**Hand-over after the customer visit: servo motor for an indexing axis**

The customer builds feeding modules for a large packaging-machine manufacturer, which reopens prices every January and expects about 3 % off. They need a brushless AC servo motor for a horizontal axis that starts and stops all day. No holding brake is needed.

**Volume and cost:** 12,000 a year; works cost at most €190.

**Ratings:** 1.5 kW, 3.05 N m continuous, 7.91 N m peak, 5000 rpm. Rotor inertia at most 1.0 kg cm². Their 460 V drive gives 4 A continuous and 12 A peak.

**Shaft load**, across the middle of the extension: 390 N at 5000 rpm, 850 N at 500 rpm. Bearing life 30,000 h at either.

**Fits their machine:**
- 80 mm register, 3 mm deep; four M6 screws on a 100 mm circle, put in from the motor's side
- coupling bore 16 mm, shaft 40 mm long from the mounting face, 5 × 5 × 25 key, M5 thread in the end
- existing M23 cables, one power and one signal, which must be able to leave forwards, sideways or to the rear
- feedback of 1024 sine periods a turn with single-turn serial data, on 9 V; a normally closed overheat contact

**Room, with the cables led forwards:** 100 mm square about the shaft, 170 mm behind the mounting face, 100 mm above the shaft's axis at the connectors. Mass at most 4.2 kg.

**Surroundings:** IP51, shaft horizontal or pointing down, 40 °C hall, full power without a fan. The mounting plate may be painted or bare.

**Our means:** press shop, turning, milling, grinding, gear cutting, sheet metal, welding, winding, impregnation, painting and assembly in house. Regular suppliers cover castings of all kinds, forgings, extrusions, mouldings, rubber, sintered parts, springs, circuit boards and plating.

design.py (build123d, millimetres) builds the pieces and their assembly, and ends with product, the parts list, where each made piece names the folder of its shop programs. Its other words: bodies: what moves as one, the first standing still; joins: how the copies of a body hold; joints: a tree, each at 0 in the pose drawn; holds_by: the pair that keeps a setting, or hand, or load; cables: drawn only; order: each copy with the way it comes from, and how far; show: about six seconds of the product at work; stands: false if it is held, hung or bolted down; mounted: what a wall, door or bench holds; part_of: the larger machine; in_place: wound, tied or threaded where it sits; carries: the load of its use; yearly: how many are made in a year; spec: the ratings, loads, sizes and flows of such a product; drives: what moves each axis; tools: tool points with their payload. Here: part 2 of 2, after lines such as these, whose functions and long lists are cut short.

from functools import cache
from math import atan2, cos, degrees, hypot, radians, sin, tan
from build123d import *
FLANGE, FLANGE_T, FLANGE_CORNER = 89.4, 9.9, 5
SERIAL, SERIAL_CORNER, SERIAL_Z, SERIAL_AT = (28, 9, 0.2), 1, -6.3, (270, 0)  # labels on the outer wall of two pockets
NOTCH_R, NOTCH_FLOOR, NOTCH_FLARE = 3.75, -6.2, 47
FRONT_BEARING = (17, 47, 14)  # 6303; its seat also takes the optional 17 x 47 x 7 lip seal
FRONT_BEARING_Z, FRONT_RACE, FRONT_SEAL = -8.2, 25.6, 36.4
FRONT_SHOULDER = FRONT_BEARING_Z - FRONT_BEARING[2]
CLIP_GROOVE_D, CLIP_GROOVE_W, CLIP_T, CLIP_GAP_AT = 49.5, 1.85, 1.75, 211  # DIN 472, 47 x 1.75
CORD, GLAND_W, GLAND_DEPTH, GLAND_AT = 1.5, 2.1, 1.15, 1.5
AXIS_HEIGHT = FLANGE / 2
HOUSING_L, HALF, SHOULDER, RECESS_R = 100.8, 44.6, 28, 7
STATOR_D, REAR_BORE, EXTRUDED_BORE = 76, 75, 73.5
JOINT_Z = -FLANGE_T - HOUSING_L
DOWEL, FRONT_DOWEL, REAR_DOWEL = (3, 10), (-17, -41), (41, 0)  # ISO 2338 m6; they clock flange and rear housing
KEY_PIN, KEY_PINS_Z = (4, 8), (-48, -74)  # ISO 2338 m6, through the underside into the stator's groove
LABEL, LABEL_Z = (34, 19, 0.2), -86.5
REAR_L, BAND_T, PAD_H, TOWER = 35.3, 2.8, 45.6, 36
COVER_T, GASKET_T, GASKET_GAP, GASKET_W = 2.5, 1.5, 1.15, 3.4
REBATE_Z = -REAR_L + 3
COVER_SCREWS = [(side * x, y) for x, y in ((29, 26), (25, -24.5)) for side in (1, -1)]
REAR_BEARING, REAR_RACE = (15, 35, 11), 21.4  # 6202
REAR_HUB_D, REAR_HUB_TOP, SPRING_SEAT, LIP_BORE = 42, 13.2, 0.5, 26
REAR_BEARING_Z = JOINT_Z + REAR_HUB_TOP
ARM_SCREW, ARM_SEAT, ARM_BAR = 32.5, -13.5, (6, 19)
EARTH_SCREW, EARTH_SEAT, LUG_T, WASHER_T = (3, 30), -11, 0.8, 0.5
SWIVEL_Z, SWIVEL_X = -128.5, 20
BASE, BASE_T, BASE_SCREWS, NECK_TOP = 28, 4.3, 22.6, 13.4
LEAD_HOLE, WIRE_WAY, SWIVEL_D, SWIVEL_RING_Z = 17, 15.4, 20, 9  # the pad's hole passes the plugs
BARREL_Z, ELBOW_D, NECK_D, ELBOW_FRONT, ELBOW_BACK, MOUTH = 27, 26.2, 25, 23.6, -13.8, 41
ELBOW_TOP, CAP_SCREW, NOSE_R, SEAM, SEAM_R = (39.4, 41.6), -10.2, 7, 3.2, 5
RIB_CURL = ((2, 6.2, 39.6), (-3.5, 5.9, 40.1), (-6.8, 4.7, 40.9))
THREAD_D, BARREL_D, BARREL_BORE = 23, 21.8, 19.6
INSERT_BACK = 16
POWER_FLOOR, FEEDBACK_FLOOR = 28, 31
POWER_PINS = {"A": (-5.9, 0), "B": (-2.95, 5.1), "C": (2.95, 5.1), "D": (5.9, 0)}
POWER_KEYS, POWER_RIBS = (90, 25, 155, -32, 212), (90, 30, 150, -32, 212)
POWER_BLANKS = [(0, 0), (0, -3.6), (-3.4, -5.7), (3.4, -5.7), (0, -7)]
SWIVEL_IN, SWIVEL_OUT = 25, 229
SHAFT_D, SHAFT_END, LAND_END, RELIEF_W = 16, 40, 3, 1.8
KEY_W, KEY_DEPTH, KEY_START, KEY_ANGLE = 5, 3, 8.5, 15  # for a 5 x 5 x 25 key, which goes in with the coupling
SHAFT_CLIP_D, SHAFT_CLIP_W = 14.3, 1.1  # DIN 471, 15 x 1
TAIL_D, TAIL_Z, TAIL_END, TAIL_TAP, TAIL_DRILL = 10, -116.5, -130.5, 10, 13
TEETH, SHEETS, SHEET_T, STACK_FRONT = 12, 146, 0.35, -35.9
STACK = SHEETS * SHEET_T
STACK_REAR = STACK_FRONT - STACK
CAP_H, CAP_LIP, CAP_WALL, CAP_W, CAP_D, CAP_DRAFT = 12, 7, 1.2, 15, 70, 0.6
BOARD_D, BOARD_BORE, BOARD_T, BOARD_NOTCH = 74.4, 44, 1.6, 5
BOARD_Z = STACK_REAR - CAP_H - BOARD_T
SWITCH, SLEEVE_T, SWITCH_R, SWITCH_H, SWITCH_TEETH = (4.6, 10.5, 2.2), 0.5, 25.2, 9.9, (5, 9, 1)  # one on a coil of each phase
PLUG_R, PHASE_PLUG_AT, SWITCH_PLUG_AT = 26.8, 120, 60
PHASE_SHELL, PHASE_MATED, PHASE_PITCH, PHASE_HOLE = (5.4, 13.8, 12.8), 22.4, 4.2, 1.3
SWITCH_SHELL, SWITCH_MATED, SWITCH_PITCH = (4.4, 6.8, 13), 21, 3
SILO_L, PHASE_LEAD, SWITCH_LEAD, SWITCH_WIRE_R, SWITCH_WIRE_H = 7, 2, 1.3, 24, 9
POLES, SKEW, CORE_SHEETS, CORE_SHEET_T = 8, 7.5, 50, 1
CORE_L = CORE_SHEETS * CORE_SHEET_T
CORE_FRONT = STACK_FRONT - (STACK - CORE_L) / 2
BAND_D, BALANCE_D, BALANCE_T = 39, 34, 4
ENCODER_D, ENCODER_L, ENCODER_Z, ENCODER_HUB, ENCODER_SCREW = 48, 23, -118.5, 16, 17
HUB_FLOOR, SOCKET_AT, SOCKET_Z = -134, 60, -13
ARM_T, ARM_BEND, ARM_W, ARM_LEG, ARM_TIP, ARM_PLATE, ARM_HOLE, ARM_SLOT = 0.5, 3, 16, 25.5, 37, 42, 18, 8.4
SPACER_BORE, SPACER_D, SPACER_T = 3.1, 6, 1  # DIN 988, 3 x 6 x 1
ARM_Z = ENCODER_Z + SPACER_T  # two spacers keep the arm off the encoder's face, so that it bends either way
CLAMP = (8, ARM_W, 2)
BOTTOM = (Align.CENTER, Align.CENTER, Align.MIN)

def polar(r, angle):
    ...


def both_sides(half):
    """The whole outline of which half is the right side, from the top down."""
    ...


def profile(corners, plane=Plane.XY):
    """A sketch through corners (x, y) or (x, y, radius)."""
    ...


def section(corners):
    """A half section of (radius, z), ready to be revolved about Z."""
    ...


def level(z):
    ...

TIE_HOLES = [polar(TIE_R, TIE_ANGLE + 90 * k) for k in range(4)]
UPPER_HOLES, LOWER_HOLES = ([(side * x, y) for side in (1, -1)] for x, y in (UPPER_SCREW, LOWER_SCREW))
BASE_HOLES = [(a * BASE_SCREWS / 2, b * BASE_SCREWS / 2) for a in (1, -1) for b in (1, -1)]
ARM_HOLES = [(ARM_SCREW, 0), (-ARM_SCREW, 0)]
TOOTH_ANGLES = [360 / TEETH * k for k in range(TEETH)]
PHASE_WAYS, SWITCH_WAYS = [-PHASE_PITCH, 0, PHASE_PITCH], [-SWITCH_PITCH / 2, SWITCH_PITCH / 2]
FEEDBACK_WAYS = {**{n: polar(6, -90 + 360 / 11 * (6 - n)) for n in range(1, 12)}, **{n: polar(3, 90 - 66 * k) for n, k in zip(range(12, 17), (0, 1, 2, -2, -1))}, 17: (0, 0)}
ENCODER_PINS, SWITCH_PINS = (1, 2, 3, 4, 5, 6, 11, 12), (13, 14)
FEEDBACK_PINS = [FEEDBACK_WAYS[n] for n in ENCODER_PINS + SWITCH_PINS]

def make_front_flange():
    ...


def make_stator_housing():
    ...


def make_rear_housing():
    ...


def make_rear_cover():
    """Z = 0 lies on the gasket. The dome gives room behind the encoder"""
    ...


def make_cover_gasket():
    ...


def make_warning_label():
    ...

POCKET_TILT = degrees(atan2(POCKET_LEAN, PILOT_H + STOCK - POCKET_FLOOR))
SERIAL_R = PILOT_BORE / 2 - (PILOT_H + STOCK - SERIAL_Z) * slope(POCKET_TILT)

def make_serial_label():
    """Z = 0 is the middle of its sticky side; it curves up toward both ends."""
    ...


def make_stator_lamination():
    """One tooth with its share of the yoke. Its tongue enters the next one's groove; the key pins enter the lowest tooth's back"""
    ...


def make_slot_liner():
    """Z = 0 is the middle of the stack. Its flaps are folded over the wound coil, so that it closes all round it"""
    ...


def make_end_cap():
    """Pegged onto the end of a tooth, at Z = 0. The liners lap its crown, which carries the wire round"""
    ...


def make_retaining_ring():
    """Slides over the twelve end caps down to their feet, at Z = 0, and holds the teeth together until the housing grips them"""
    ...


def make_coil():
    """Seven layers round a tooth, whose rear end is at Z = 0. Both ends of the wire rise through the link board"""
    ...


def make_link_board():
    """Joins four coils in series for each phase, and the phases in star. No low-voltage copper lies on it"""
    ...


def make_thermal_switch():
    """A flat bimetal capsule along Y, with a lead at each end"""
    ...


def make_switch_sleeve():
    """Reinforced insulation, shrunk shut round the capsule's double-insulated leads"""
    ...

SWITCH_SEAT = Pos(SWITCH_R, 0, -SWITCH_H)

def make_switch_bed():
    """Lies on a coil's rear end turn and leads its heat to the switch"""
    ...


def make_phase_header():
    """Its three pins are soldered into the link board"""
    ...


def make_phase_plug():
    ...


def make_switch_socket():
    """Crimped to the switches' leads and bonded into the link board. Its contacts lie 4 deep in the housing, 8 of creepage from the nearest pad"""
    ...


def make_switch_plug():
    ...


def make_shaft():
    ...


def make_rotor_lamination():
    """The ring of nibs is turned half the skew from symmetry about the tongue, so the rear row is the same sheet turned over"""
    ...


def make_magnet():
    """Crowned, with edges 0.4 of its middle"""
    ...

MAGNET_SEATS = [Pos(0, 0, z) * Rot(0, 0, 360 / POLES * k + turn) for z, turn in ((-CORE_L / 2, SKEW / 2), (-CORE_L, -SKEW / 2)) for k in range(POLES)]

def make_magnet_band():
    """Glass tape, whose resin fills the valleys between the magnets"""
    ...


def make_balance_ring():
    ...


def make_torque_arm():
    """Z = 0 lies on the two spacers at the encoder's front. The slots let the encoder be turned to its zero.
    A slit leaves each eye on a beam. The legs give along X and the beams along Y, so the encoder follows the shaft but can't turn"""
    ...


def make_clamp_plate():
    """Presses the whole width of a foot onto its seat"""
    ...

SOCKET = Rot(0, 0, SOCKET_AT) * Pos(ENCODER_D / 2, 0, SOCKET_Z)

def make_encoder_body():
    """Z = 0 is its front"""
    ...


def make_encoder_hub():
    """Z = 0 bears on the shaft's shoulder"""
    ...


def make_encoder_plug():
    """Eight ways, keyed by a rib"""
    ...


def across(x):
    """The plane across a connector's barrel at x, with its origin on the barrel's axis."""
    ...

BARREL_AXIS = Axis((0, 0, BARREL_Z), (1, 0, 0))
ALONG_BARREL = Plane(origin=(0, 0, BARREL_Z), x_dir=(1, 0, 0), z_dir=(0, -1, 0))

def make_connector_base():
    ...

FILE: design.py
def elbow_section(x, r, top, flat):
    """The elbow across its barrel: round below, drawn up to a flat top."""
    y, z = polar(r, 35)
    crest, shoulder = top - BARREL_Z, Vector(y, z)
    edges = [Edge.make_three_point_arc((-y, z), (0, -r), (y, z)), Edge.make_line((flat, crest), (-flat, crest))]
    edges += [Edge.make_tangent_arc((s * shoulder.X, z), (-s * z, y), (s * flat, crest)) for s in (1, -1)]
    return across(x) * Face(Wire(edges))


@cache
def make_connector_elbow():
    r, (low, high), spigot_r = ELBOW_D / 2, ELBOW_TOP, SWIVEL_D / 2 - 0.05
    with BuildPart() as hood:
        loft([elbow_section(ELBOW_FRONT, r, low, 4.6), elbow_section(ELBOW_BACK, r, high, 4.6)], ruled=True)
        # ribs along both flanks
        for angle, start, rise in ((27, -1, 0), (44, -3.5, 0.25), (54, -4, 0.6), (63, -2, 0.9), (-30, 10, 0)):
            for side in (1, -1):
                (y, z), (y_rear, z_rear) = polar(r - 0.15, angle), polar(r - 0.15 + rise, angle + rise)
                tip, way = Vector(ELBOW_FRONT - 2.2, side * y, BARREL_Z + z), Vector(start - ELBOW_FRONT + 2.2, side * (y_rear - y), z_rear - z)
                add(Solid.make_cylinder(0.6, way.length, Plane(origin=tip, z_dir=way)))
        for side in (1, -1):  # the top rib curls up at its end
            curl = Edge.make_three_point_arc(*[(x, side * y, z) for x, y, z in RIB_CURL])
            add(Solid.sweep(Face(Wire.make_circle(0.5, Plane(origin=curl @ 0, z_dir=curl % 0))), curl))
        # it narrows to the back cap, and meets the neck in a curved crease
        extrude(profile(both_sides([(15, ELBOW_FRONT + 1), (15, 3, 25), (5.6, ELBOW_BACK, 7)]), Plane(origin=(0, 0, 0), x_dir=(0, -1, 0))), amount=50, mode=Mode.INTERSECT)
        # the nose round the cap's screw is blended into the top
        with BuildPart(mode=Mode.PRIVATE) as nose:
            with Locations((ELBOW_BACK + NOSE_R, 0)):
                add(Solid.revolve(section([(0, high + 2), (0, high), (NOSE_R + 0.7, high, 2.4), (NOSE_R + 2.2, high - 9), (NOSE_R + 8, high - 9), (NOSE_R + 8, high + 2)]), 360, Axis.Z))
                Box(30, 30, 2 * high + 10, align=(Align.MAX, Align.CENTER, Align.CENTER), mode=Mode.INTERSECT)
        add(nose.part, mode=Mode.SUBTRACT)
        extrude(profile([(-20, 33), (-5.5, 33, 1), (3.5, 21.5, 22), (14, NECK_TOP), (14, 0), (-20, 0)], Plane.XZ), amount=20, both=True, mode=Mode.SUBTRACT)
        for side in (1, -1):  # spanner flats
            with BuildSketch(Plane.XZ.offset(side * (r - 0.75))):
                with Locations((11.7, BARREL_Z - 0.5)):
                    RectangleRounded(5.6, 10, 1.2)
            extrude(amount=side * 2, mode=Mode.SUBTRACT)
    with BuildPart() as elbow:
        revolve(section([(0, 2), (10.7, 2), (10.7, 3.55), (spigot_r, 3.55), (spigot_r, SWIVEL_RING_Z - 1), (spigot_r - 1.1, SWIVEL_RING_Z - 1), (spigot_r - 1.1, SWIVEL_RING_Z + 1),
                         (spigot_r, SWIVEL_RING_Z + 1), (spigot_r, NECK_TOP + 0.05), (NECK_D / 2, NECK_TOP + 0.05), (NECK_D / 2, 25, 12), (9.6, 34), (0, 34)]), Axis.Z)
        add(hood.part)
        with BuildSketch(level(16)):  # back cap
            with Locations((ELBOW_BACK + 3.5, 0)):
                RectangleRounded(6, 12.6, 1)
        extrude(amount=18)
        # the cap's seam and screw
        with BuildSketch(level(high - 1.4)):
            with Locations((SEAM - 2, 0)):
                Circle(SEAM_R)
                Circle(SEAM_R - 0.3, mode=Mode.SUBTRACT)
            with Locations((SEAM, 0)):
                Rectangle(2 * SEAM_R, 2 * SEAM_R, align=(Align.MIN, Align.CENTER), mode=Mode.SUBTRACT)
                Rectangle(0.3, 11)
        extrude(amount=2, mode=Mode.SUBTRACT)
        with BuildSketch(level(high - 0.7)):
            with Locations((CAP_SCREW, 0)):
                Circle(2.8)
                Circle(2.45, mode=Mode.SUBTRACT)
        extrude(amount=2, mode=Mode.SUBTRACT)
        with BuildSketch(level(high - 2)):
            with Locations((CAP_SCREW, 0)):
                RegularPolygon(1.2, 6)
        extrude(amount=3, mode=Mode.SUBTRACT)
        # wire way and barrel seat
        Cylinder(WIRE_WAY / 2, BARREL_Z + 3, align=BOTTOM, mode=Mode.SUBTRACT)
        revolve(profile([(-5, 0), (-5, 5), (0, 8.6), (INSERT_BACK, 8.6), (INSERT_BACK, BARREL_D / 2), (ELBOW_FRONT - 0.01, BARREL_D / 2), (ELBOW_FRONT - 0.01, r - 0.7), (ELBOW_FRONT - 1, r + 0.4),
                         (ELBOW_FRONT + 2, r + 0.4), (ELBOW_FRONT + 2, 0)], ALONG_BARREL), BARREL_AXIS, mode=Mode.SUBTRACT)
    return elbow.part


def barrel(threads, keyway=False):
    """M23 x 1, broken by three flats for a quick-lock plug. The collar is notched behind each flat."""
    root, crest, first = BARREL_D / 2, THREAD_D / 2, ELBOW_FRONT + 5
    ridges = [p for k in range(threads) for p in ((first + k, root), (first + k + 0.45, crest), (first + k + 0.9, root))]
    with BuildPart() as ridged:
        revolve(profile([(first, root - 0.5), *ridges, (ridges[-1][0], root - 0.5)], ALONG_BARREL), BARREL_AXIS)
        with BuildSketch(across(first)):
            with PolarLocations(crest, 3, 33):
                Rectangle(5, 3.4)
        extrude(amount=threads, mode=Mode.SUBTRACT)
    with BuildPart() as shell:
        revolve(profile([(INSERT_BACK, BARREL_BORE / 2), (INSERT_BACK, root), (ELBOW_FRONT, root), (ELBOW_FRONT, 12), (ELBOW_FRONT + 2.4, 12), (ELBOW_FRONT + 2.8, root - 0.2),
                         (first - 0.8, root - 0.2), (first - 0.5, root), (MOUTH - 0.4, root), (MOUTH, root - 0.4), (MOUTH, BARREL_BORE / 2)], ALONG_BARREL), BARREL_AXIS)
        with BuildSketch(across(ELBOW_FRONT + 0.3)):
            with PolarLocations(crest + 0.7, 3, 33):
                Rectangle(2, 3.4)
        extrude(amount=3, mode=Mode.SUBTRACT)
        add(ridged.part)
        if keyway:
            with BuildSketch(across(FEEDBACK_FLOOR)):
                with Locations((0, BARREL_BORE / 2 - 0.1)):
                    Circle(0.8)
            extrude(amount=MOUTH, mode=Mode.SUBTRACT)
    return shell.part


def make_power_barrel():
    return barrel(8)


def make_feedback_barrel():
    return barrel(12, keyway=True)


def make_power_insert():
    with BuildPart() as insert:
        with BuildSketch(across(INSERT_BACK)):
            Circle(BARREL_BORE / 2)
        extrude(amount=MOUTH - 0.3 - INSERT_BACK)
        with BuildSketch(across(POWER_FLOOR)):
            Circle(9.1)
            with Locations(*[Rot(0, 0, a) * Pos(9.3, 0) for a in POWER_KEYS]):
                Rectangle(2, 4.2, mode=Mode.SUBTRACT)
        extrude(amount=MOUTH, mode=Mode.SUBTRACT)
        with BuildSketch(across(POWER_FLOOR)):
            with Locations(*[Rot(0, 0, a) * Pos(5.9, 0) for a in POWER_RIBS]):  # creepage ribs between the pins
                Rectangle(6.6, 0.5)
            Circle(2.9)
            Circle(2.4, mode=Mode.SUBTRACT)
            with Locations((0, -2.8)):
                Rectangle(3.6, 2.4, mode=Mode.SUBTRACT)
            with Locations(*POWER_BLANKS):
                Circle(1.3)
        extrude(amount=1)
        with BuildSketch(across(INSERT_BACK)):
            with Locations(*POWER_PINS.values()):
                Circle(1)
            with Locations(*POWER_BLANKS):
                Circle(0.65)
        extrude(amount=MOUTH, mode=Mode.SUBTRACT)
    return insert.part


def make_feedback_insert():
    with BuildPart() as insert:
        with BuildSketch(across(INSERT_BACK)):
            Circle(BARREL_BORE / 2)
        extrude(amount=FEEDBACK_FLOOR + 2.5 - INSERT_BACK)
        with BuildSketch(across(FEEDBACK_FLOOR)):
            Circle(8)
        extrude(amount=5, mode=Mode.SUBTRACT)
        with BuildSketch(across(FEEDBACK_FLOOR)):
            Circle(6.2)
            with PolarLocations(6, 11, -90):
                Circle(1.75)
        extrude(amount=1)
        with BuildSketch(across(INSERT_BACK)):
            with Locations(*FEEDBACK_WAYS.values()):
                Circle(0.5)
        extrude(amount=MOUTH, mode=Mode.SUBTRACT)
    return insert.part


def pin(d, tip):
    """A crimp contact along Z, from its cup at Z = 0."""
    with BuildPart() as contact:
        Cylinder(d / 2, tip - INSERT_BACK + 1, align=BOTTOM)
        fillet(contact.edges().sort_by(Axis.Z)[-1], 0.4 * d)
    return contact.part


def make_power_pin():
    return pin(2, MOUTH - 1)


def make_feedback_pin():
    return pin(1, MOUTH - 2)


# ---------------------------------------------------------------- standard parts

def inner_ring(size, shoulder):
    bore, r, width = size[0] / 2, shoulder / 2, size[2]
    with BuildPart() as ring:
        revolve(section([(bore + 0.5, 0), (r, 0), (r, 0.3 * width), (r - 0.9, width / 2), (r, 0.7 * width), (r, width), (bore + 0.5, width), (bore, width - 0.5), (bore, 0.5)]), Axis.Z)
    return ring.part


def outer_ring(size, shoulder, seal, recess):
    """With its row of balls, which runs in the inner ring's raceway, between two recesses for the seals."""
    outside, r, width = size[1] / 2, shoulder / 2 + 0.02, size[2]
    half = [(outside, 0.4), (outside - 0.4, 0), (seal / 2, 0), (seal / 2, recess), (r, recess), (r, 0.3 * width)]
    with BuildPart() as ring:
        revolve(section([*half, (r - 0.9, width / 2), *[(x, width - z) for x, z in reversed(half)]]), Axis.Z)
    return ring.part


def make_front_bearing_inner():
    return inner_ring(FRONT_BEARING, FRONT_RACE)


def make_front_bearing_outer():
    return outer_ring(FRONT_BEARING, FRONT_RACE, FRONT_SEAL, 1.5)


def make_front_bearing_seal():
    with BuildPart() as seal:
        Cylinder(FRONT_SEAL / 2, 1.2, align=BOTTOM)
        Hole(FRONT_RACE / 2 + 0.2)
    return seal.part


def make_rear_bearing_inner():
    return inner_ring(REAR_BEARING, REAR_RACE)


def make_rear_bearing_outer():
    return outer_ring(REAR_BEARING, REAR_RACE, 28, 0.5)


def make_bore_circlip():
    """DIN 472, 47 x 1.75, as it sits in its groove, with the gap toward +X."""
    with BuildPart() as clip:
        with BuildSketch():
            Circle(CLIP_GROOVE_D / 2)
            with Locations((1, 0)):
                Circle(CLIP_GROOVE_D / 2 - 3.4, mode=Mode.SUBTRACT)
            with Locations(polar(21.5, 21), polar(21.5, -21)):
                Circle(3.2)
                Circle(1.25, mode=Mode.SUBTRACT)
            Polygon((0, 0), polar(30, -14.5), polar(30, 14.5), align=None, mode=Mode.SUBTRACT)
        extrude(amount=CLIP_T)
    return clip.part


def make_shaft_circlip():
    """DIN 471, 15 x 1"""
    with BuildPart() as clip:
        with BuildSketch():
            with Locations((-0.5, 0)):
                Circle(SHAFT_CLIP_D / 2 + 1.7)
            with Locations(polar(9, 17), polar(9, -17)):
                Circle(1.75)
                Circle(0.85, mode=Mode.SUBTRACT)
            Circle(SHAFT_CLIP_D / 2, mode=Mode.SUBTRACT)
            with Locations((9, 0)):
                Rectangle(6, 2, mode=Mode.SUBTRACT)
        extrude(amount=1)
    return clip.part


def make_wave_washer():
    """Three waves, free height 3.3, drawn a little higher than its gap"""
    t, height = 0.4, REAR_HUB_TOP - REAR_BEARING[2] - SPRING_SEAT + 0.2
    with BuildPart() as washer:
        for start in (0, 180):
            rims = [Edge.make_spline([Vector(*polar(r, a), (height - t) * (1 + cos(radians(3 * a))) / 2) for a in range(start, start + 181, 10)],
                                     [Vector(polar(1, start + 90)), Vector(polar(1, start + 270))]) for r in (14.2, 17.2)]
            extrude(Face.make_surface_from_curves(*rims), amount=t, dir=(0, 0, 1))
    return washer.part


def make_o_ring(bore):
    with BuildPart() as ring:
        Torus((bore + CORD) / 2, CORD / 2)
    return ring.part


def make_cap_screw(d, length):
    """ISO 4762, M3 or M4."""
    head, key = {3: (5.5, 2.5), 4: (7, 3)}[d]
    with BuildPart() as screw:
        revolve(section([(0, -length), (0.385 * d, -length), (d / 2, 0.12 * d - length), (d / 2, 0), (head / 2, 0), (head / 2, 0.9 * d), (0.45 * head, d), (0, d)]), Axis.Z)
        with BuildSketch(level(d)):
            RegularPolygon(key / 2, 6, major_radius=False)
        extrude(amount=-0.55 * d, mode=Mode.SUBTRACT)
    return screw.part


def make_pan_screw(length):
    """ISO 7045, M3."""
    with BuildPart() as screw:
        revolve(section([(0, -length), (1.15, -length), (1.5, 0.36 - length), (1.5, 0), (2.8, 0), (2.8, 1.6, 1.2), (1.6, 2.4), (0, 2.4)]), Axis.Z)
        with BuildSketch(level(2.4)):
            Rectangle(3, 0.7)
            Rectangle(0.7, 3)
        extrude(amount=-1.4, mode=Mode.SUBTRACT)
    return screw.part


def make_dowel(d, length):
    """ISO 2338"""
    with BuildPart() as dowel:
        Cylinder(d / 2, length, align=BOTTOM)
        chamfer(dowel.edges().filter_by(GeomType.CIRCLE), d / 10)
    return dowel.part


def make_washer():
    """For M3: DIN 137, pressed flat"""
    with BuildPart() as washer:
        Cylinder(7 / 2, WASHER_T, align=BOTTOM)
        Hole(3.2 / 2)
    return washer.part


def make_arm_spacer():
    """Shim ring to DIN 988"""
    with BuildPart() as spacer:
        Cylinder(SPACER_D / 2, SPACER_T, align=BOTTOM)
        Hole(SPACER_BORE / 2)
    return spacer.part


def make_earth_lug():
    """Ring terminal for M3, with its crimp barrel toward +X"""
    with BuildPart() as lug:
        with BuildSketch():
            Circle(3.2)
            with Locations((3.5, 0)):
                Rectangle(7, 3)
            Circle(1.6, mode=Mode.SUBTRACT)
        extrude(amount=LUG_T)
        with Locations((6.5, 0, 1.7)):
            Cylinder(1.7, 4.5, rotation=(0, 90, 0))
    return lug.part


# ---------------------------------------------------------------- assembly

MOTOR = Location(Plane.YZ) * Pos(0, AXIS_HEIGHT, 0)
ROTOR = MOTOR * Rot(0, 0, KEY_ANGLE)
REAR = MOTOR * Pos(0, 0, JOINT_Z)
OVER = Rot(180, 0, 0)
POWER, FEEDBACK = (Pos(SWIVEL_Z, side * SWIVEL_X, AXIS_HEIGHT + PAD_H) for side in (-1, 1))
PIN_SEAT = Location(across(INSERT_BACK - 1))
TOOTH_SEATS = [MOTOR * Pos(0, 0, STACK_REAR) * Rot(0, 0, a) for a in TOOTH_ANGLES]
PHASE_SEAT, SWITCH_PLUG_SEAT = (MOTOR * Rot(0, 0, a) * Pos(PLUG_R, 0, BOARD_Z) * OVER for a in (PHASE_PLUG_AT, SWITCH_PLUG_AT))
EARTH_LUG = REAR * Pos(*EARTH_SCREW, EARTH_SEAT) * Rot(0, 0, -10) * Rot(0, 180, 0)

if __name__ == "__main__":
    stator_sheet, rotor_sheet, liner, end_cap, coil, magnet = make_stator_lamination(), make_rotor_lamination(), make_slot_liner(), make_end_cap(), make_coil(), make_magnet()
    retaining_ring, balance_ring, label, bearing_seal = make_retaining_ring(), make_balance_ring(), make_warning_label(), make_front_bearing_seal()
    power_pin, feedback_pin, base_ring, swivel_ring = make_power_pin(), make_feedback_pin(), make_o_ring(23), make_o_ring(17.6)
    serial_label = make_serial_label()
    flange_screw, upper_screw, lower_screw = make_cap_screw(4, 16), make_cap_screw(3, 10), make_cap_screw(3, 45)
    pan_6, pan_8, pan_10 = (make_pan_screw(length) for length in (6, 8, 10))
    switch, sleeve, bed, clamp_plate = make_thermal_switch(), make_switch_sleeve(), make_switch_bed(), make_clamp_plate()
    dowel, key_pin, washer, spacer = make_dowel(*DOWEL), make_dowel(*KEY_PIN), make_washer(), make_arm_spacer()
    front_end, rear_end = MOTOR * Pos(0, 0, STACK_FRONT), MOTOR * Pos(0, 0, STACK_REAR)
    core = ROTOR * Pos(0, 0, CORE_FRONT)
    gland = GLAND_AT + GLAND_W / 2
    assembly = Compound(children=[
        MOTOR * make_front_flange(),  # Front flange-1
        MOTOR * Pos(0, 0, -FLANGE_T) * make_stator_housing(),  # Stator housing-1
        REAR * make_rear_housing(),  # Rear housing-1
        REAR * Pos(0, 0, REBATE_Z - GASKET_GAP) * make_rear_cover(),  # Rear cover-1
        REAR * Pos(0, 0, REBATE_Z - (GASKET_GAP + GASKET_T) / 2) * make_cover_gasket(),  # Cover gasket-1
        *[Pos(LABEL_Z, side * HALF, AXIS_HEIGHT) * Rot(-90 * side, 0, 0) * label for side in (-1, 1)],  # Warning label
        *[MOTOR * Rot(0, 0, a + 90) * Pos(0, -SERIAL_R, SERIAL_Z) * Rot(POCKET_TILT - 90, 0, 0) * serial_label for a in SERIAL_AT],  # Serial label
        MOTOR * Pos(0, 0, -FLANGE_T - gland) * make_o_ring(STATOR_D - 2 * CORD),  # Front O-ring-1
        REAR * Pos(0, 0, gland) * make_o_ring(REAR_BORE - 2 * CORD),  # Rear O-ring-1
        *[MOTOR * Pos(x, y, NOTCH_FLOOR) * flange_screw for x, y in TIE_HOLES],  # Flange screw
        *[REAR * Pos(x, y, -BAND_T) * OVER * upper_screw for x, y in UPPER_HOLES],  # Upper housing screw
        *[REAR * Pos(x, y, -REAR_L) * OVER * lower_screw for x, y in LOWER_HOLES],  # Lower housing screw
        *[REAR * Pos(x, y, REBATE_Z - GASKET_GAP - COVER_T) * OVER * pan_8 for x, y in COVER_SCREWS],  # Cover screw
        *[MOTOR * Pos(*at, z - DOWEL[1] / 2) * dowel for at, z in ((FRONT_DOWEL, -FLANGE_T), (REAR_DOWEL, JOINT_Z))],  # Dowel
        *[MOTOR * Pos(0, -HALF, z) * Rot(-90, 0, 0) * key_pin for z in KEY_PINS_Z],  # Key pin
        *[tooth * Pos(0, 0, k * SHEET_T) * stator_sheet for tooth in TOOTH_SEATS for k in range(SHEETS)],  # Stator lamination
        *[tooth * Pos(0, 0, STACK / 2) * way * liner for tooth in TOOTH_SEATS for way in (Rot(), OVER)],  # Slot liner
        *[tooth * end * end_cap for end in (Pos(0, 0, STACK), OVER) for tooth in TOOTH_SEATS],  # End cap
        *[end * Pos(0, 0, CAP_WALL) * retaining_ring for end in (front_end, rear_end * OVER)],  # Retaining ring
        *[tooth * coil for tooth in TOOTH_SEATS],  # Coil
        *[TOOTH_SEATS[k] * SWITCH_SEAT * switch for k in SWITCH_TEETH],  # Thermal switch
        *[TOOTH_SEATS[k] * SWITCH_SEAT * sleeve for k in SWITCH_TEETH],  # Switch sleeve
        *[TOOTH_SEATS[k] * bed for k in SWITCH_TEETH],  # Switch bed
        MOTOR * Pos(0, 0, BOARD_Z) * make_link_board(),  # Link board-1
        PHASE_SEAT * make_phase_header(),  # Phase header-1
        PHASE_SEAT * make_phase_plug(),  # Phase plug-1
        SWITCH_PLUG_SEAT * make_switch_socket(),  # Switch socket-1

        SWITCH_PLUG_SEAT * make_switch_plug(),  # Switch plug-1
        ROTOR * make_shaft(),  # Shaft-1
        *[core * Pos(0, 0, z) * balance_ring for z in (0, -CORE_L - BALANCE_T)],  # Balance ring
        *[core * (Pos(0, 0, -(k + 1) * CORE_SHEET_T) if k < CORE_SHEETS / 2 else Pos(0, 0, -k * CORE_SHEET_T) * Rot(0, 180, 0)) * rotor_sheet for k in range(CORE_SHEETS)],  # Rotor lamination
        *[core * seat * magnet for seat in MAGNET_SEATS],  # Magnet
        core * make_magnet_band(),  # Magnet band-1
        MOTOR * Pos(0, 0, FRONT_SHOULDER) * make_front_bearing_inner(),  # Front bearing inner-1
        MOTOR * Pos(0, 0, FRONT_SHOULDER) * make_front_bearing_outer(),  # Front bearing outer-1
        *[MOTOR * Pos(0, 0, z) * bearing_seal for z in (FRONT_BEARING_Z - 1.5, FRONT_SHOULDER + 0.3)],  # Front bearing seal
        MOTOR * Pos(0, 0, FRONT_BEARING_Z) * Rot(0, 0, CLIP_GAP_AT) * make_bore_circlip(),  # Bore circlip-1
        MOTOR * Pos(0, 0, REAR_BEARING_Z - REAR_BEARING[2]) * make_rear_bearing_inner(),  # Rear bearing inner-1
        MOTOR * Pos(0, 0, REAR_BEARING_Z - REAR_BEARING[2]) * make_rear_bearing_outer(),  # Rear bearing outer-1
        ROTOR * Pos(0, 0, REAR_BEARING_Z - REAR_BEARING[2] - 1) * make_shaft_circlip(),  # Shaft circlip-1
        REAR * Pos(0, 0, SPRING_SEAT - 0.1) * make_wave_washer(),  # Wave washer-1
        MOTOR * Pos(0, 0, ENCODER_Z) * make_encoder_body(),  # Encoder body-1
        ROTOR * Pos(0, 0, TAIL_Z) * make_encoder_hub(),  # Encoder hub-1
        MOTOR * Pos(0, 0, ENCODER_Z) * SOCKET * make_encoder_plug(),  # Encoder plug-1
        ROTOR * Pos(0, 0, HUB_FLOOR) * OVER * make_cap_screw(4, 12),  # Encoder screw-1
        *[MOTOR * Pos(0, y, ENCODER_Z) * spacer for y in (ENCODER_SCREW, -ENCODER_SCREW)],  # Arm spacer
        MOTOR * Pos(0, 0, ARM_Z) * make_torque_arm(),  # Torque arm-1
        *[MOTOR * Pos(0, y, ARM_Z + ARM_T) * pan_6 for y in (ENCODER_SCREW, -ENCODER_SCREW)],  # Arm screw
        *[REAR * Pos(x, y, ARM_SEAT - ARM_T) * OVER * clamp_plate for x, y in ARM_HOLES],  # Clamp plate
        *[REAR * Pos(x, y, ARM_SEAT - ARM_T - CLAMP[2]) * OVER * pan_8 for x, y in ARM_HOLES],  # Foot screw
        EARTH_LUG * make_earth_lug(),  # Earth lug-1
        REAR * Pos(*EARTH_SCREW, EARTH_SEAT - LUG_T) * OVER * washer,  # Earth washer-1
        REAR * Pos(*EARTH_SCREW, EARTH_SEAT - LUG_T - WASHER_T) * OVER * make_pan_screw(6),  # Earth screw-1
        POWER * make_connector_base(),  # Power base-1
        POWER * make_connector_elbow(),  # Power elbow-1
        POWER * Pos(0, 0, SWIVEL_RING_Z) * swivel_ring,  # Power swivel ring-1
        POWER * make_power_barrel(),  # Power barrel-1
        POWER * make_power_insert(),  # Power insert-1
        *[POWER * PIN_SEAT * Pos(x, y) * power_pin for x, y in POWER_PINS.values()],  # Power pin
        FEEDBACK * make_connector_base(),  # Feedback base-1
        FEEDBACK * make_connector_elbow(),  # Feedback elbow-1
        FEEDBACK * Pos(0, 0, SWIVEL_RING_Z) * swivel_ring,  # Feedback swivel ring-1
        FEEDBACK * make_feedback_barrel(),  # Feedback barrel-1
        FEEDBACK * make_feedback_insert(),  # Feedback insert-1
        *[FEEDBACK * PIN_SEAT * Pos(x, y) * feedback_pin for x, y in FEEDBACK_PINS],  # Feedback pin
        *[place * Pos(0, 0, GLAND_DEPTH / 2) * base_ring for place in (POWER, FEEDBACK)],  # Base O-ring
        *[place * Pos(x, y, BASE_T) * pan_10 for place in (POWER, FEEDBACK) for x, y in BASE_HOLES],  # Base screw
    ])


def copies(name, count, first=1):
    return [f"{name}-{k}" for k in range(first, first + count)]


def spot(place, x=0, y=0, z=0):
    return [round(v, 2) for v in (place * Pos(x, y, z)).position]


def lead(d, colour, inside, body, place, contact):
    """A wire from a connector's contact, round the elbow and down through the base. Its points in the housing are given from the far end."""
    across_pin, up_pin = contact
    x, y = -0.8 * up_pin, 0.8 * across_pin
    return {"d": d, "finish": colour + " plastic", "through": [
        [body, spot(place, INSERT_BACK - 1, across_pin, BARREL_Z + up_pin), BACK], [body, spot(place, x, y, 17), DOWN], ["frame", spot(place, x - 1, y, -2), DOWN],
        *[["frame", at, [-v for v in way]] for at, way in reversed(inside)]]}


def from_plug(seat, mated, way):
    """A wire's way out of one of the stator's plugs, from its crimp straight back."""
    return [(spot(seat, 0, way, mated - depth), BACK) for depth in (3, 0)]


def switch_wire(start, end):
    """One wire of the switches' loop, round the end turns from one angle to a greater one."""
    steps = round((end - start) / 40)
    angles = [start + (end - start) * k / steps for k in range(1, steps)]
    return [["frame", spot(MOTOR, *polar(SWITCH_WIRE_R, a), STACK_REAR - SWITCH_WIRE_H), outward(a + 90)] for a in angles]


def switch_loop():
    """From the socket through the three switches, and back."""
    ends = [[["frame", spot(TOOTH_SEATS[k] * SWITCH_SEAT, y=side * SWITCH[1] / 2), outward(TOOTH_ANGLES[k] + 90)] for side in (-1, 1)] for k in SWITCH_TEETH]
    leaves, returns = (["frame", spot(SWITCH_PLUG_SEAT, 0, y, -BOARD_T), way] for y, way in zip(SWITCH_WAYS[::-1], (FORWARD, BACK)))
    angles = [SWITCH_PLUG_AT, *((TOOTH_ANGLES[k] - SWITCH_PLUG_AT) % 360 + SWITCH_PLUG_AT for k in SWITCH_TEETH), SWITCH_PLUG_AT + 360]
    return [{"d": SWITCH_LEAD, "finish": "blue plastic", "through": [first, *switch_wire(a, b), last]}
            for first, last, a, b in zip([leaves, *(end for _, end in ends)], [*(end for end, _ in ends), returns], angles, angles[1:])]


def outward(angle):
    return [0, *(round(v, 3) for v in polar(1, angle))]


FORWARD, BACK, UP, DOWN = [1, 0, 0], [-1, 0, 0], [0, 0, 1], [0, 0, -1]
AXIS = [0, 0, AXIS_HEIGHT]
POWER_UNIT = "M23 angled swivel receptacle, power, 9 ways, 630 V 30 A"
FEEDBACK_UNIT = "M23 angled swivel receptacle, signal, 17 ways, 125 V 3.6 A"
ENCODER_UNIT = "optical sin/cos encoder, 1024 periods, single turn, 9 V 0.8 W, hollow shaft 10, for 120 C"
FRONT_UNIT = "ball bearing 6303-2RS C3, 17 x 47 x 14, polyurea grease for 150 C"
SWITCH_UNIT = "bimetal thermal switch in a double sleeve, reinforced insulation for 500 V, tested at 4 kV, normally closed, 155 C, 1 A"
PHASE_PLUG_UNIT = "keyed latching header and crimp plug, 3 ways, pitch 4.2, 600 V 13 A, 150 C"
SWITCH_PLUG_UNIT = "keyed latching crimp socket and plug, 2 ways, pitch 3, 600 V 5 A, 150 C"
STACKS = [copies("Stator lamination", SHEETS, 1 + k * SHEETS) for k in range(TEETH)]
ROTOR_SHEETS = copies("Rotor lamination", CORE_SHEETS)
LINERS = [copies("Slot liner", 2, 1 + 2 * k) for k in range(TEETH)]
COILS, MAGNETS = copies("Coil", TEETH), copies("Magnet", 2 * POLES)
SWITCHES, SLEEVES, BEDS = (copies(name, len(SWITCH_TEETH)) for name in ("Thermal switch", "Switch sleeve", "Switch bed"))
FRONT_CAPS, REAR_CAPS = copies("End cap", TEETH), copies("End cap", TEETH, TEETH + 1)
POWER_HEAD = ["Power elbow-1", "Power barrel-1", "Power insert-1", *copies("Power pin", len(POWER_PINS))]
FEEDBACK_HEAD = ["Feedback elbow-1", "Feedback barrel-1", "Feedback insert-1", *copies("Feedback pin", len(FEEDBACK_PINS))]


def made(folder, material, finish, **more):
    return {"folder": folder, "material": material, "finish": finish, **more}


def bought(name, material, finish, grams, **more):
    return {"bought": name, "material": material, "finish": finish, "grams": grams, **more}


def put(names, way, travel):
    return {"put": [names] if isinstance(names, str) else names, "from": way, "travel": travel}


def tooth_steps(k):
    """One tooth is built and wound by itself, open on all sides. The liners' flaps stand open until the coil is wound."""
    return {"group": f"tooth {k + 1}", "steps": [
        {"put": STACKS[k][:1]}, *[put(sheet, FORWARD, 2) for sheet in STACKS[k][1:]],
        put(FRONT_CAPS[k], FORWARD, 6), put(REAR_CAPS[k], BACK, 6),
        *[put(liner, outward(TOOTH_ANGLES[k] + side * 90), 12) for liner, side in zip(LINERS[k], (1, -1))],
        {"put": [COILS[k]], "in_place": "wound"}]}


def base_screw_steps(first):
    aside = SWIVEL_X - BASE_SCREWS / 2
    front = [{"put": [name], "path": [[0, 0, 10.2], [0, side * aside, 0], [0, 0, 40]]} for name, side in zip(copies("Base screw", 2, first), (1, -1))]
    return [*front, put(copies("Base screw", 2, first + 2), UP, 50)]


product = {
    "name": "Low-inertia AC servo motor, 1.5 kW, 100 mm bolt circle",
    "yearly": 12000,
    "pieces": {
        "Front flange": made("front_flange", "aluminium A380", "aluminium"),  # bare face; its rim is painted black
        "Stator housing": made("stator_housing", "aluminium 6063-T6", "black paint"),
        "Rear housing": made("rear_housing", "aluminium A380", "black paint"),
        "Rear cover": made("rear_cover", "aluminium A380", "black paint"),
        "Cover gasket": made("cover_gasket", "silicone", "black rubber"),
        "Warning label": made("warning_label", "PET", "white plastic"),
        "Serial label": made("serial_label", "PET", "white plastic"),
        "Stator lamination": made("stator_lamination", "electrical steel M270-35A", "steel"),  # with insulating bonding varnish on both faces
        "Slot liner": made("slot_liner", "PET", "#e8e2c8 plastic", set=True),
        "End cap": made("end_cap", "PPS-GF40", "#e6dfcf plastic"),
        "Retaining ring": made("retaining_ring", "PPS-GF40", "#e6dfcf plastic"),
        "Link board": made("link_board", "FR4", "green"),
        "Shaft": made("shaft", "steel C45", "steel"),
        "Rotor lamination": made("rotor_lamination", "steel DC01", "steel"),
        "Balance ring": made("balance_ring", "aluminium 6061-T6", "aluminium"),
        "Torque arm": made("torque_arm", "stainless spring steel 301", "stainless steel", flexible=True),
        "Clamp plate": made("clamp_plate", "steel DC01", "zinc steel"),
        "Coil": bought("enamelled copper winding wire 0.67, grade 2, class H, 10.5 m", "copper", "copper", 33),  # the wire is bought; the maker winds it
        "Magnet": bought("NdFeB arc magnet N45UH, 11 x 4.2 x 25, nickel-plated", "steel", "nickel", 7.1),
        "Magnet band": bought("glass-fibre banding tape, epoxy-impregnated", "FR4", "#cfc9a0 plastic", 14),
        "Thermal switch": bought(SWITCH_UNIT, "PPS-GF40", "black plastic", 0.6),
        "Switch sleeve": bought(SWITCH_UNIT, "polyimide", "#2f5fa8 plastic", 0.2),
        "Switch bed": bought("heat-conducting silicone adhesive, 200 C", "silicone", "grey rubber", 0.1),
        "Front bearing inner": bought(FRONT_UNIT, "bearing steel 100Cr6", "steel", 28),
        "Front bearing outer": bought(FRONT_UNIT, "bearing steel 100Cr6", "steel", 83),
        "Front bearing seal": bought(FRONT_UNIT, "rubber NBR", "black rubber", 1),
        "Rear bearing inner": {"bought": "BEARING 6202"},  # 6202-2Z C3, with polyurea grease for 150 C; its shields are not drawn
        "Rear bearing outer": {"bought": "BEARING 6202"},
        "Bore circlip": bought("circlip DIN 472 47 x 1.75", "spring steel", "blackened steel", 6, flexible=True),
        "Shaft circlip": bought("circlip DIN 471 15 x 1", "spring steel", "blackened steel", 0.7, flexible=True),
        "Wave washer": bought("wave spring washer 28.4 x 34.4 x 0.4, free height 3.3, 80 N at 1.7", "spring steel", "blackened steel", 1, flexible=True),
        "Front O-ring": {"bought": "ORING 73x1.5", "material": "rubber FKM"},
        "Rear O-ring": {"bought": "ORING 72x1.5", "material": "rubber FKM"},
        "Base O-ring": {"bought": "ORING 23x1.5", "material": "rubber FKM"},
        "Encoder body": bought(ENCODER_UNIT, "aluminium 6061-T6", "aluminium", 110,
                               threads=[{"male": False, "d": 3, "pitch": 0.5, "from": [0, y, 0], "to": [0, y, -5]} for y in (ENCODER_SCREW, -ENCODER_SCREW)]),
        "Encoder hub": bought(ENCODER_UNIT, "stainless steel 303", "stainless steel", 25),
        "Encoder plug": bought("keyed crimp plug, 8 ways, pitch 1.25, 125 C", "PBT-GF30", "white plastic", 0.5),
        "Phase header": bought(PHASE_PLUG_UNIT, "PPS-GF40", "#e6dfcf plastic", 1.5),
        "Phase plug": bought(PHASE_PLUG_UNIT, "PPS-GF40", "#e6dfcf plastic", 1.5),
        "Switch socket": bought(SWITCH_PLUG_UNIT, "PPS-GF40", "black plastic", 0.6),
        "Switch plug": bought(SWITCH_PLUG_UNIT, "PPS-GF40", "black plastic", 0.5),
        "Earth lug": bought("crimp ring terminal M3, 0.75 mm2", "copper", "tin", 0.6),
        "Power base": bought(POWER_UNIT, "zinc", "black paint", 27),
        "Power elbow": bought(POWER_UNIT, "zinc", "black paint", 55),
        "Power swivel ring": bought(POWER_UNIT, "rubber FKM", "black rubber", 0.2),
        "Power barrel": bought(POWER_UNIT, "zinc", "nickel", 15),
        "Power insert": bought(POWER_UNIT, "PBT-GF30 V0", "#5c1c1c plastic", 6),
        "Power pin": bought(POWER_UNIT, "brass C360", "gold", 0.7),
        "Feedback base": bought(FEEDBACK_UNIT, "zinc", "black paint", 27),
        "Feedback elbow": bought(FEEDBACK_UNIT, "zinc", "black paint", 55),
        "Feedback swivel ring": bought(FEEDBACK_UNIT, "rubber FKM", "black rubber", 0.2),
        "Feedback barrel": bought(FEEDBACK_UNIT, "zinc", "nickel", 15),
        "Feedback insert": bought(FEEDBACK_UNIT, "PBT-GF30 V0", "#7d8a55 plastic", 6),
        "Feedback pin": bought(FEEDBACK_UNIT, "brass C360", "gold", 0.2),
        # All screws but the earth screw go in with thread-locking compound, which is not among the joins
        "Flange screw": {"bought": "ISO4762 M4x16", "finish": "blackened steel"},
        "Encoder screw": {"bought": "ISO4762 M4x12"},
        "Upper housing screw": {"bought": "ISO4762 M3x10", "finish": "blackened steel"},
        "Lower housing screw": {"bought": "ISO4762 M3x45", "finish": "blackened steel"},
        "Cover screw": {"bought": "ISO7045 M3x8", "finish": "blackened steel"},
        "Base screw": {"bought": "ISO7045 M3x10", "finish": "blackened steel"},
        "Arm screw": {"bought": "ISO7045 M3x6"},
        "Arm spacer": bought("shim ring DIN 988 3 x 6 x 1", "steel DC01", "steel", 0.2),
        "Foot screw": {"bought": "ISO7045 M3x8"},
        "Earth screw": {"bought": "ISO7045 M3x6"},
        "Earth washer": {"bought": "DIN137 M3"},
        "Dowel": {"bought": "ISO2338 3x10"},
        "Key pin": {"bought": "ISO2338 4x8"},
    },
    "bodies": {
        "frame": ["Front flange-1"],
        "rotor": ["Shaft-1", *copies("Balance ring", 2), *ROTOR_SHEETS, *MAGNETS, "Magnet band-1", "Front bearing inner-1", "Rear bearing inner-1",
                  "Shaft circlip-1", "Encoder hub-1", "Encoder screw-1"],
        "power elbow": [*POWER_HEAD, "Power swivel ring-1"],
        "feedback elbow": [*FEEDBACK_HEAD, "Feedback swivel ring-1"],
    },
    "joins": [
        *[[a, b, "glue"] for sheets in (*STACKS, ROTOR_SHEETS) for a, b in zip(sheets, sheets[1:])],  # bonding varnish
        *[[sheets[SHEETS // 2], "Stator housing-1", "glue"] for sheets in STACKS],
        *[[pin, "Stator housing-1", "press"] for pin in (*copies("Key pin", 2), *copies("Dowel", 2))],
        *[[cap, sheets[end], "press"] for caps, end in ((FRONT_CAPS, -1), (REAR_CAPS, 0)) for cap, sheets in zip(caps, STACKS)],
        # the impregnating resin bonds the winding and its insulation
        *[[liner, coil, "glue"] for pair, coil in zip(LINERS, COILS) for liner in pair],
        *[[coil, cap, "glue"] for caps in (FRONT_CAPS, REAR_CAPS) for coil, cap in zip(COILS, caps)],
        *[[ring, cap, "glue"] for ring, caps in zip(copies("Retaining ring", 2), (FRONT_CAPS, REAR_CAPS)) for cap in caps],
        *[[part, bed, "glue"] for sleeve, k, bed in zip(SLEEVES, SWITCH_TEETH, BEDS) for part in (sleeve, COILS[k])],
        ["Phase header-1", "Link board-1", "solder"], ["Switch socket-1", "Link board-1", "glue"],
        ["Phase plug-1", "Phase header-1", "snap"], ["Switch plug-1", "Switch socket-1", "snap"],
        *[[coil, "Link board-1", "solder"] for coil in COILS],
        *[[ring, "Shaft-1", "press"] for ring in ("Front bearing inner-1", "Rear bearing inner-1")],
        *[[part, "Shaft-1", "glue"] for part in (*copies("Balance ring", 2), *(ROTOR_SHEETS[k] for k in (0, CORE_SHEETS // 2, -1)))],
        *[[magnet, ROTOR_SHEETS[CORE_SHEETS // 4 + k // POLES * CORE_SHEETS // 2], "glue"] for k, magnet in enumerate(MAGNETS)],
        ["Magnet band-1", "Magnet-1", "glue"], ["Magnet band-1", f"Magnet-{POLES + 1}", "glue"],
        ["Front bearing outer-1", "Front flange-1", "glue"],  # retaining compound, against creep and end play
        ["Encoder plug-1", "Encoder body-1", "press"],  # plugged in by hand and held by its contacts and latch
        *[[label, "Stator housing-1", "glue"] for label in copies("Warning label", 2)],
        *[[label, "Front flange-1", "glue"] for label in copies("Serial label", 2)],
    ],
    "joints": [
        {"name": "shaft", "type": "hinge", "on": "frame", "moves": "rotor", "at": AXIS, "axis": FORWARD},
        # Each elbow is rated for 180 degrees either way; the range given is all that the other one, facing forward, leaves it
        {"name": "power swivel", "type": "hinge", "on": "frame", "moves": "power elbow", "at": spot(POWER, z=SWIVEL_RING_Z), "axis": UP,
         "range": [-SWIVEL_OUT, SWIVEL_IN], "holds_by": ["Power swivel ring-1", "Power base-1"]},
        {"name": "feedback swivel", "type": "hinge", "on": "frame", "moves": "feedback elbow", "at": spot(FEEDBACK, z=SWIVEL_RING_Z), "axis": UP,
         "range": [-SWIVEL_IN, SWIVEL_OUT], "holds_by": ["Feedback swivel ring-1", "Feedback base-1"]},
    ],
    # 296 turns a phase and 0.48 mWb a pole give 61 V between lines at 1000 rpm and 1.0 N m an ampere, cold.
    # With the magnets at 100 C: 3.05 N m at 3.3 A rms, 8.5 N m at 9.9 A rms, and about 330 V at 5000 rpm and 1.5 kW.
    "drives": [{"joint": "shaft", "by": ["Coil-1", "Magnet-1"], "rated": 3.05, "peak": 7.91, "speed": 30000, "brake": False}],
    "tools": [{"on": "Shaft-1", "at": [SHAFT_END / 2, 0, AXIS_HEIGHT], "payload_kg": 39.8}],  # 390 N across the shaft at 5000 rpm
    # Rails, both from the drive in the cabinet, which also holds the fuses, the current limit and the stop circuit:
    #   switched three-phase, to 460 V, 3.3 A rms, 9.9 A rms peak: power pins A, B, C - three leads of 0.75 mm2 - phase plug - link board - twelve coils in star
    #   A, B, C are U, V, W; in this sequence the shaft turns clockwise, seen from its end, to IEC 60034-8
    #   9 V, 80 mA: feedback pins 11, 12 - encoder plug; sine, cosine and data pairs return on pins 1 to 6
    # Protective earth: power pin D - green and yellow lead - ring lug on the rear housing - unpainted joint faces, pad and cover stops.
    # The drive's overheat input: feedback pins 13, 14 - switch plug - three thermal switches in series, all on double-insulated leads.
    # There is no brake and no fan. Both receptacles are wired on the bench, with their plugs and the earth lug on.
    "cables": [
        *[lead(PHASE_LEAD, colour, from_plug(PHASE_SEAT, PHASE_MATED, -PHASE_WAYS[way]), "power elbow", POWER, POWER_PINS[name])
          for name, colour, way in zip("ABC", ("brown", "black", "blue"), (1, 2, 0))],
        lead(PHASE_LEAD, "green", [(spot(EARTH_LUG, 8.7, 0, 1.7), outward(170))], "power elbow", POWER, POWER_PINS["D"]),
        *[lead(0.9, colour, [(spot(MOTOR * Pos(0, 0, ENCODER_Z) * SOCKET, 4, 1.25 * (k - 3.5)), outward(SOCKET_AT))], "feedback elbow", FEEDBACK, FEEDBACK_WAYS[n])
          for k, (n, colour) in enumerate(zip(ENCODER_PINS, ("black", "white", "red", "pink", "purple", "grey", "orange", "brown")))],
        *[lead(SWITCH_LEAD, "blue", from_plug(SWITCH_PLUG_SEAT, SWITCH_MATED, way), "feedback elbow", FEEDBACK, FEEDBACK_WAYS[n]) for n, way in zip(SWITCH_PINS, SWITCH_WAYS)],
        *switch_loop(),
    ],
    "order": [
        *[tooth_steps(k) for k in range(TEETH)],
        {"group": "board", "steps": [{"put": ["Link board-1"]}, put("Phase header-1", BACK, 6), put("Switch socket-1", BACK, 6)]},
        {"group": "stator", "steps": [
            {"put": ["@tooth 1"]}, *[put(f"@tooth {k + 1}", FORWARD, 80) for k in range(1, TEETH)],  # each tongue slides into its groove
            put("Retaining ring-1", FORWARD, 15), put("Retaining ring-2", BACK, 15),
            {"put": BEDS, "in_place": "poured"}, *[put([switch, sleeve], BACK, 10) for switch, sleeve in zip(SWITCHES, SLEEVES)], put("@board", BACK, 10)]},
        {"group": "rotor", "steps": [
            {"put": ["Shaft-1"]}, put("Balance ring-1", BACK, 102), *[put(sheet, BACK, 98) for sheet in ROTOR_SHEETS], put("Balance ring-2", BACK, 50),
            *[put(magnet, outward(KEY_ANGLE + seat.orientation.Z), 12) for magnet, seat in zip(MAGNETS, MAGNET_SEATS)],
            {"put": ["Magnet band-1"], "in_place": "wound"},
            put(["Front bearing inner-1", "Front bearing outer-1", *copies("Front bearing seal", 2)], FORWARD, 65),
            put(["Rear bearing inner-1", "Rear bearing outer-1"], BACK, 35), put("Shaft circlip-1", BACK, 25)]},
        {"group": "front end", "steps": [{"put": ["Front flange-1"]}, put("Front O-ring-1", BACK, 15)]},
        {"group": "rear end", "steps": [{"put": ["Rear housing-1"]}, put("Rear O-ring-1", FORWARD, 15), put("Wave washer-1", FORWARD, 16)]},
        {"group": "encoder", "steps": [{"put": ["Encoder body-1", "Encoder hub-1"]}, put(copies("Arm spacer", 2), FORWARD, 5),
                                      put("Torque arm-1", FORWARD, 12), put(copies("Arm screw", 2), FORWARD, 8)]},
        {"put": ["Stator housing-1"]}, put(copies("Key pin", 2), DOWN, 10), put("Dowel-1", FORWARD, 8), put("Dowel-2", BACK, 8),
        put("@stator", FORWARD, 112),
        put("@rear end", BACK, 20), put(copies("Upper housing screw", 2), BACK, 45), put(copies("Lower housing screw", 2), BACK, 48),
        put("@front end", FORWARD, 20), put(copies("Flange screw", 4), FORWARD, 26),
        put("@rotor", FORWARD, 136), put("Bore circlip-1", FORWARD, 52),
        put(copies("Base O-ring", 2), UP, 10),
        put(["Power base-1", "Power swivel ring-1", *POWER_HEAD], UP, 15), *base_screw_steps(1),
        put(["Feedback base-1", "Feedback swivel ring-1", *FEEDBACK_HEAD], UP, 15), *base_screw_steps(5),
        put("Earth lug-1", BACK, 28), put("Earth washer-1", BACK, 28), put("Earth screw-1", BACK, 32),
        put("Phase plug-1", BACK, 45), put("Switch plug-1", BACK, 45),
        put("@encoder", BACK, 35), put("Encoder screw-1", BACK, 28), put(copies("Clamp plate", 2), BACK, 25), put(copies("Foot screw", 2), BACK, 32),
        {"put": ["Encoder plug-1"], "path": [[6.5 * v for v in outward(SOCKET_AT)], [-22, 0, 0]]},
        put("Cover gasket-1", BACK, 8), put("Rear cover-1", BACK, 10), put(copies("Cover screw", 4), BACK, 14),
        put("Warning label-1", [0, -1, 0], 5), put("Warning label-2", [0, 1, 0], 5), put(copies("Serial label", 2), FORWARD, 16),
    ],
    "show": [
        {"move": {"power swivel": -180, "feedback swivel": 180}, "seconds": 1.2},
        {"move": {"shaft": 1080}, "seconds": 2, "steady": True},
        {"move": {"shaft": 810}, "seconds": 0.8},
        {"move": {"shaft": 1440}, "seconds": 1},
        {"move": {"power swivel": 0, "feedback swivel": 0}, "seconds": 1.2},
    ],
    "carries": [{"on": ["Shaft-1"], "newtons": 850}],  # across the shaft, at 500 rpm
    "stands": False,
    "mounted": ["Front flange-1"],
    "part_of": "machine axis",
    "spec": {
        "grams": 3700, "size": [190, FLANGE, 132], "volts": 460, "ip": 51,
        "mates": [["Front flange-1", "PCD 100"]],
        "loads": [{"on": "Shaft-1", "newtons": 850, "way": [0, 0, -1], "at": [SHAFT_END / 2, 0, AXIS_HEIGHT]}, {"joint": "shaft", "newton_metres": 7.91}],
    },
}
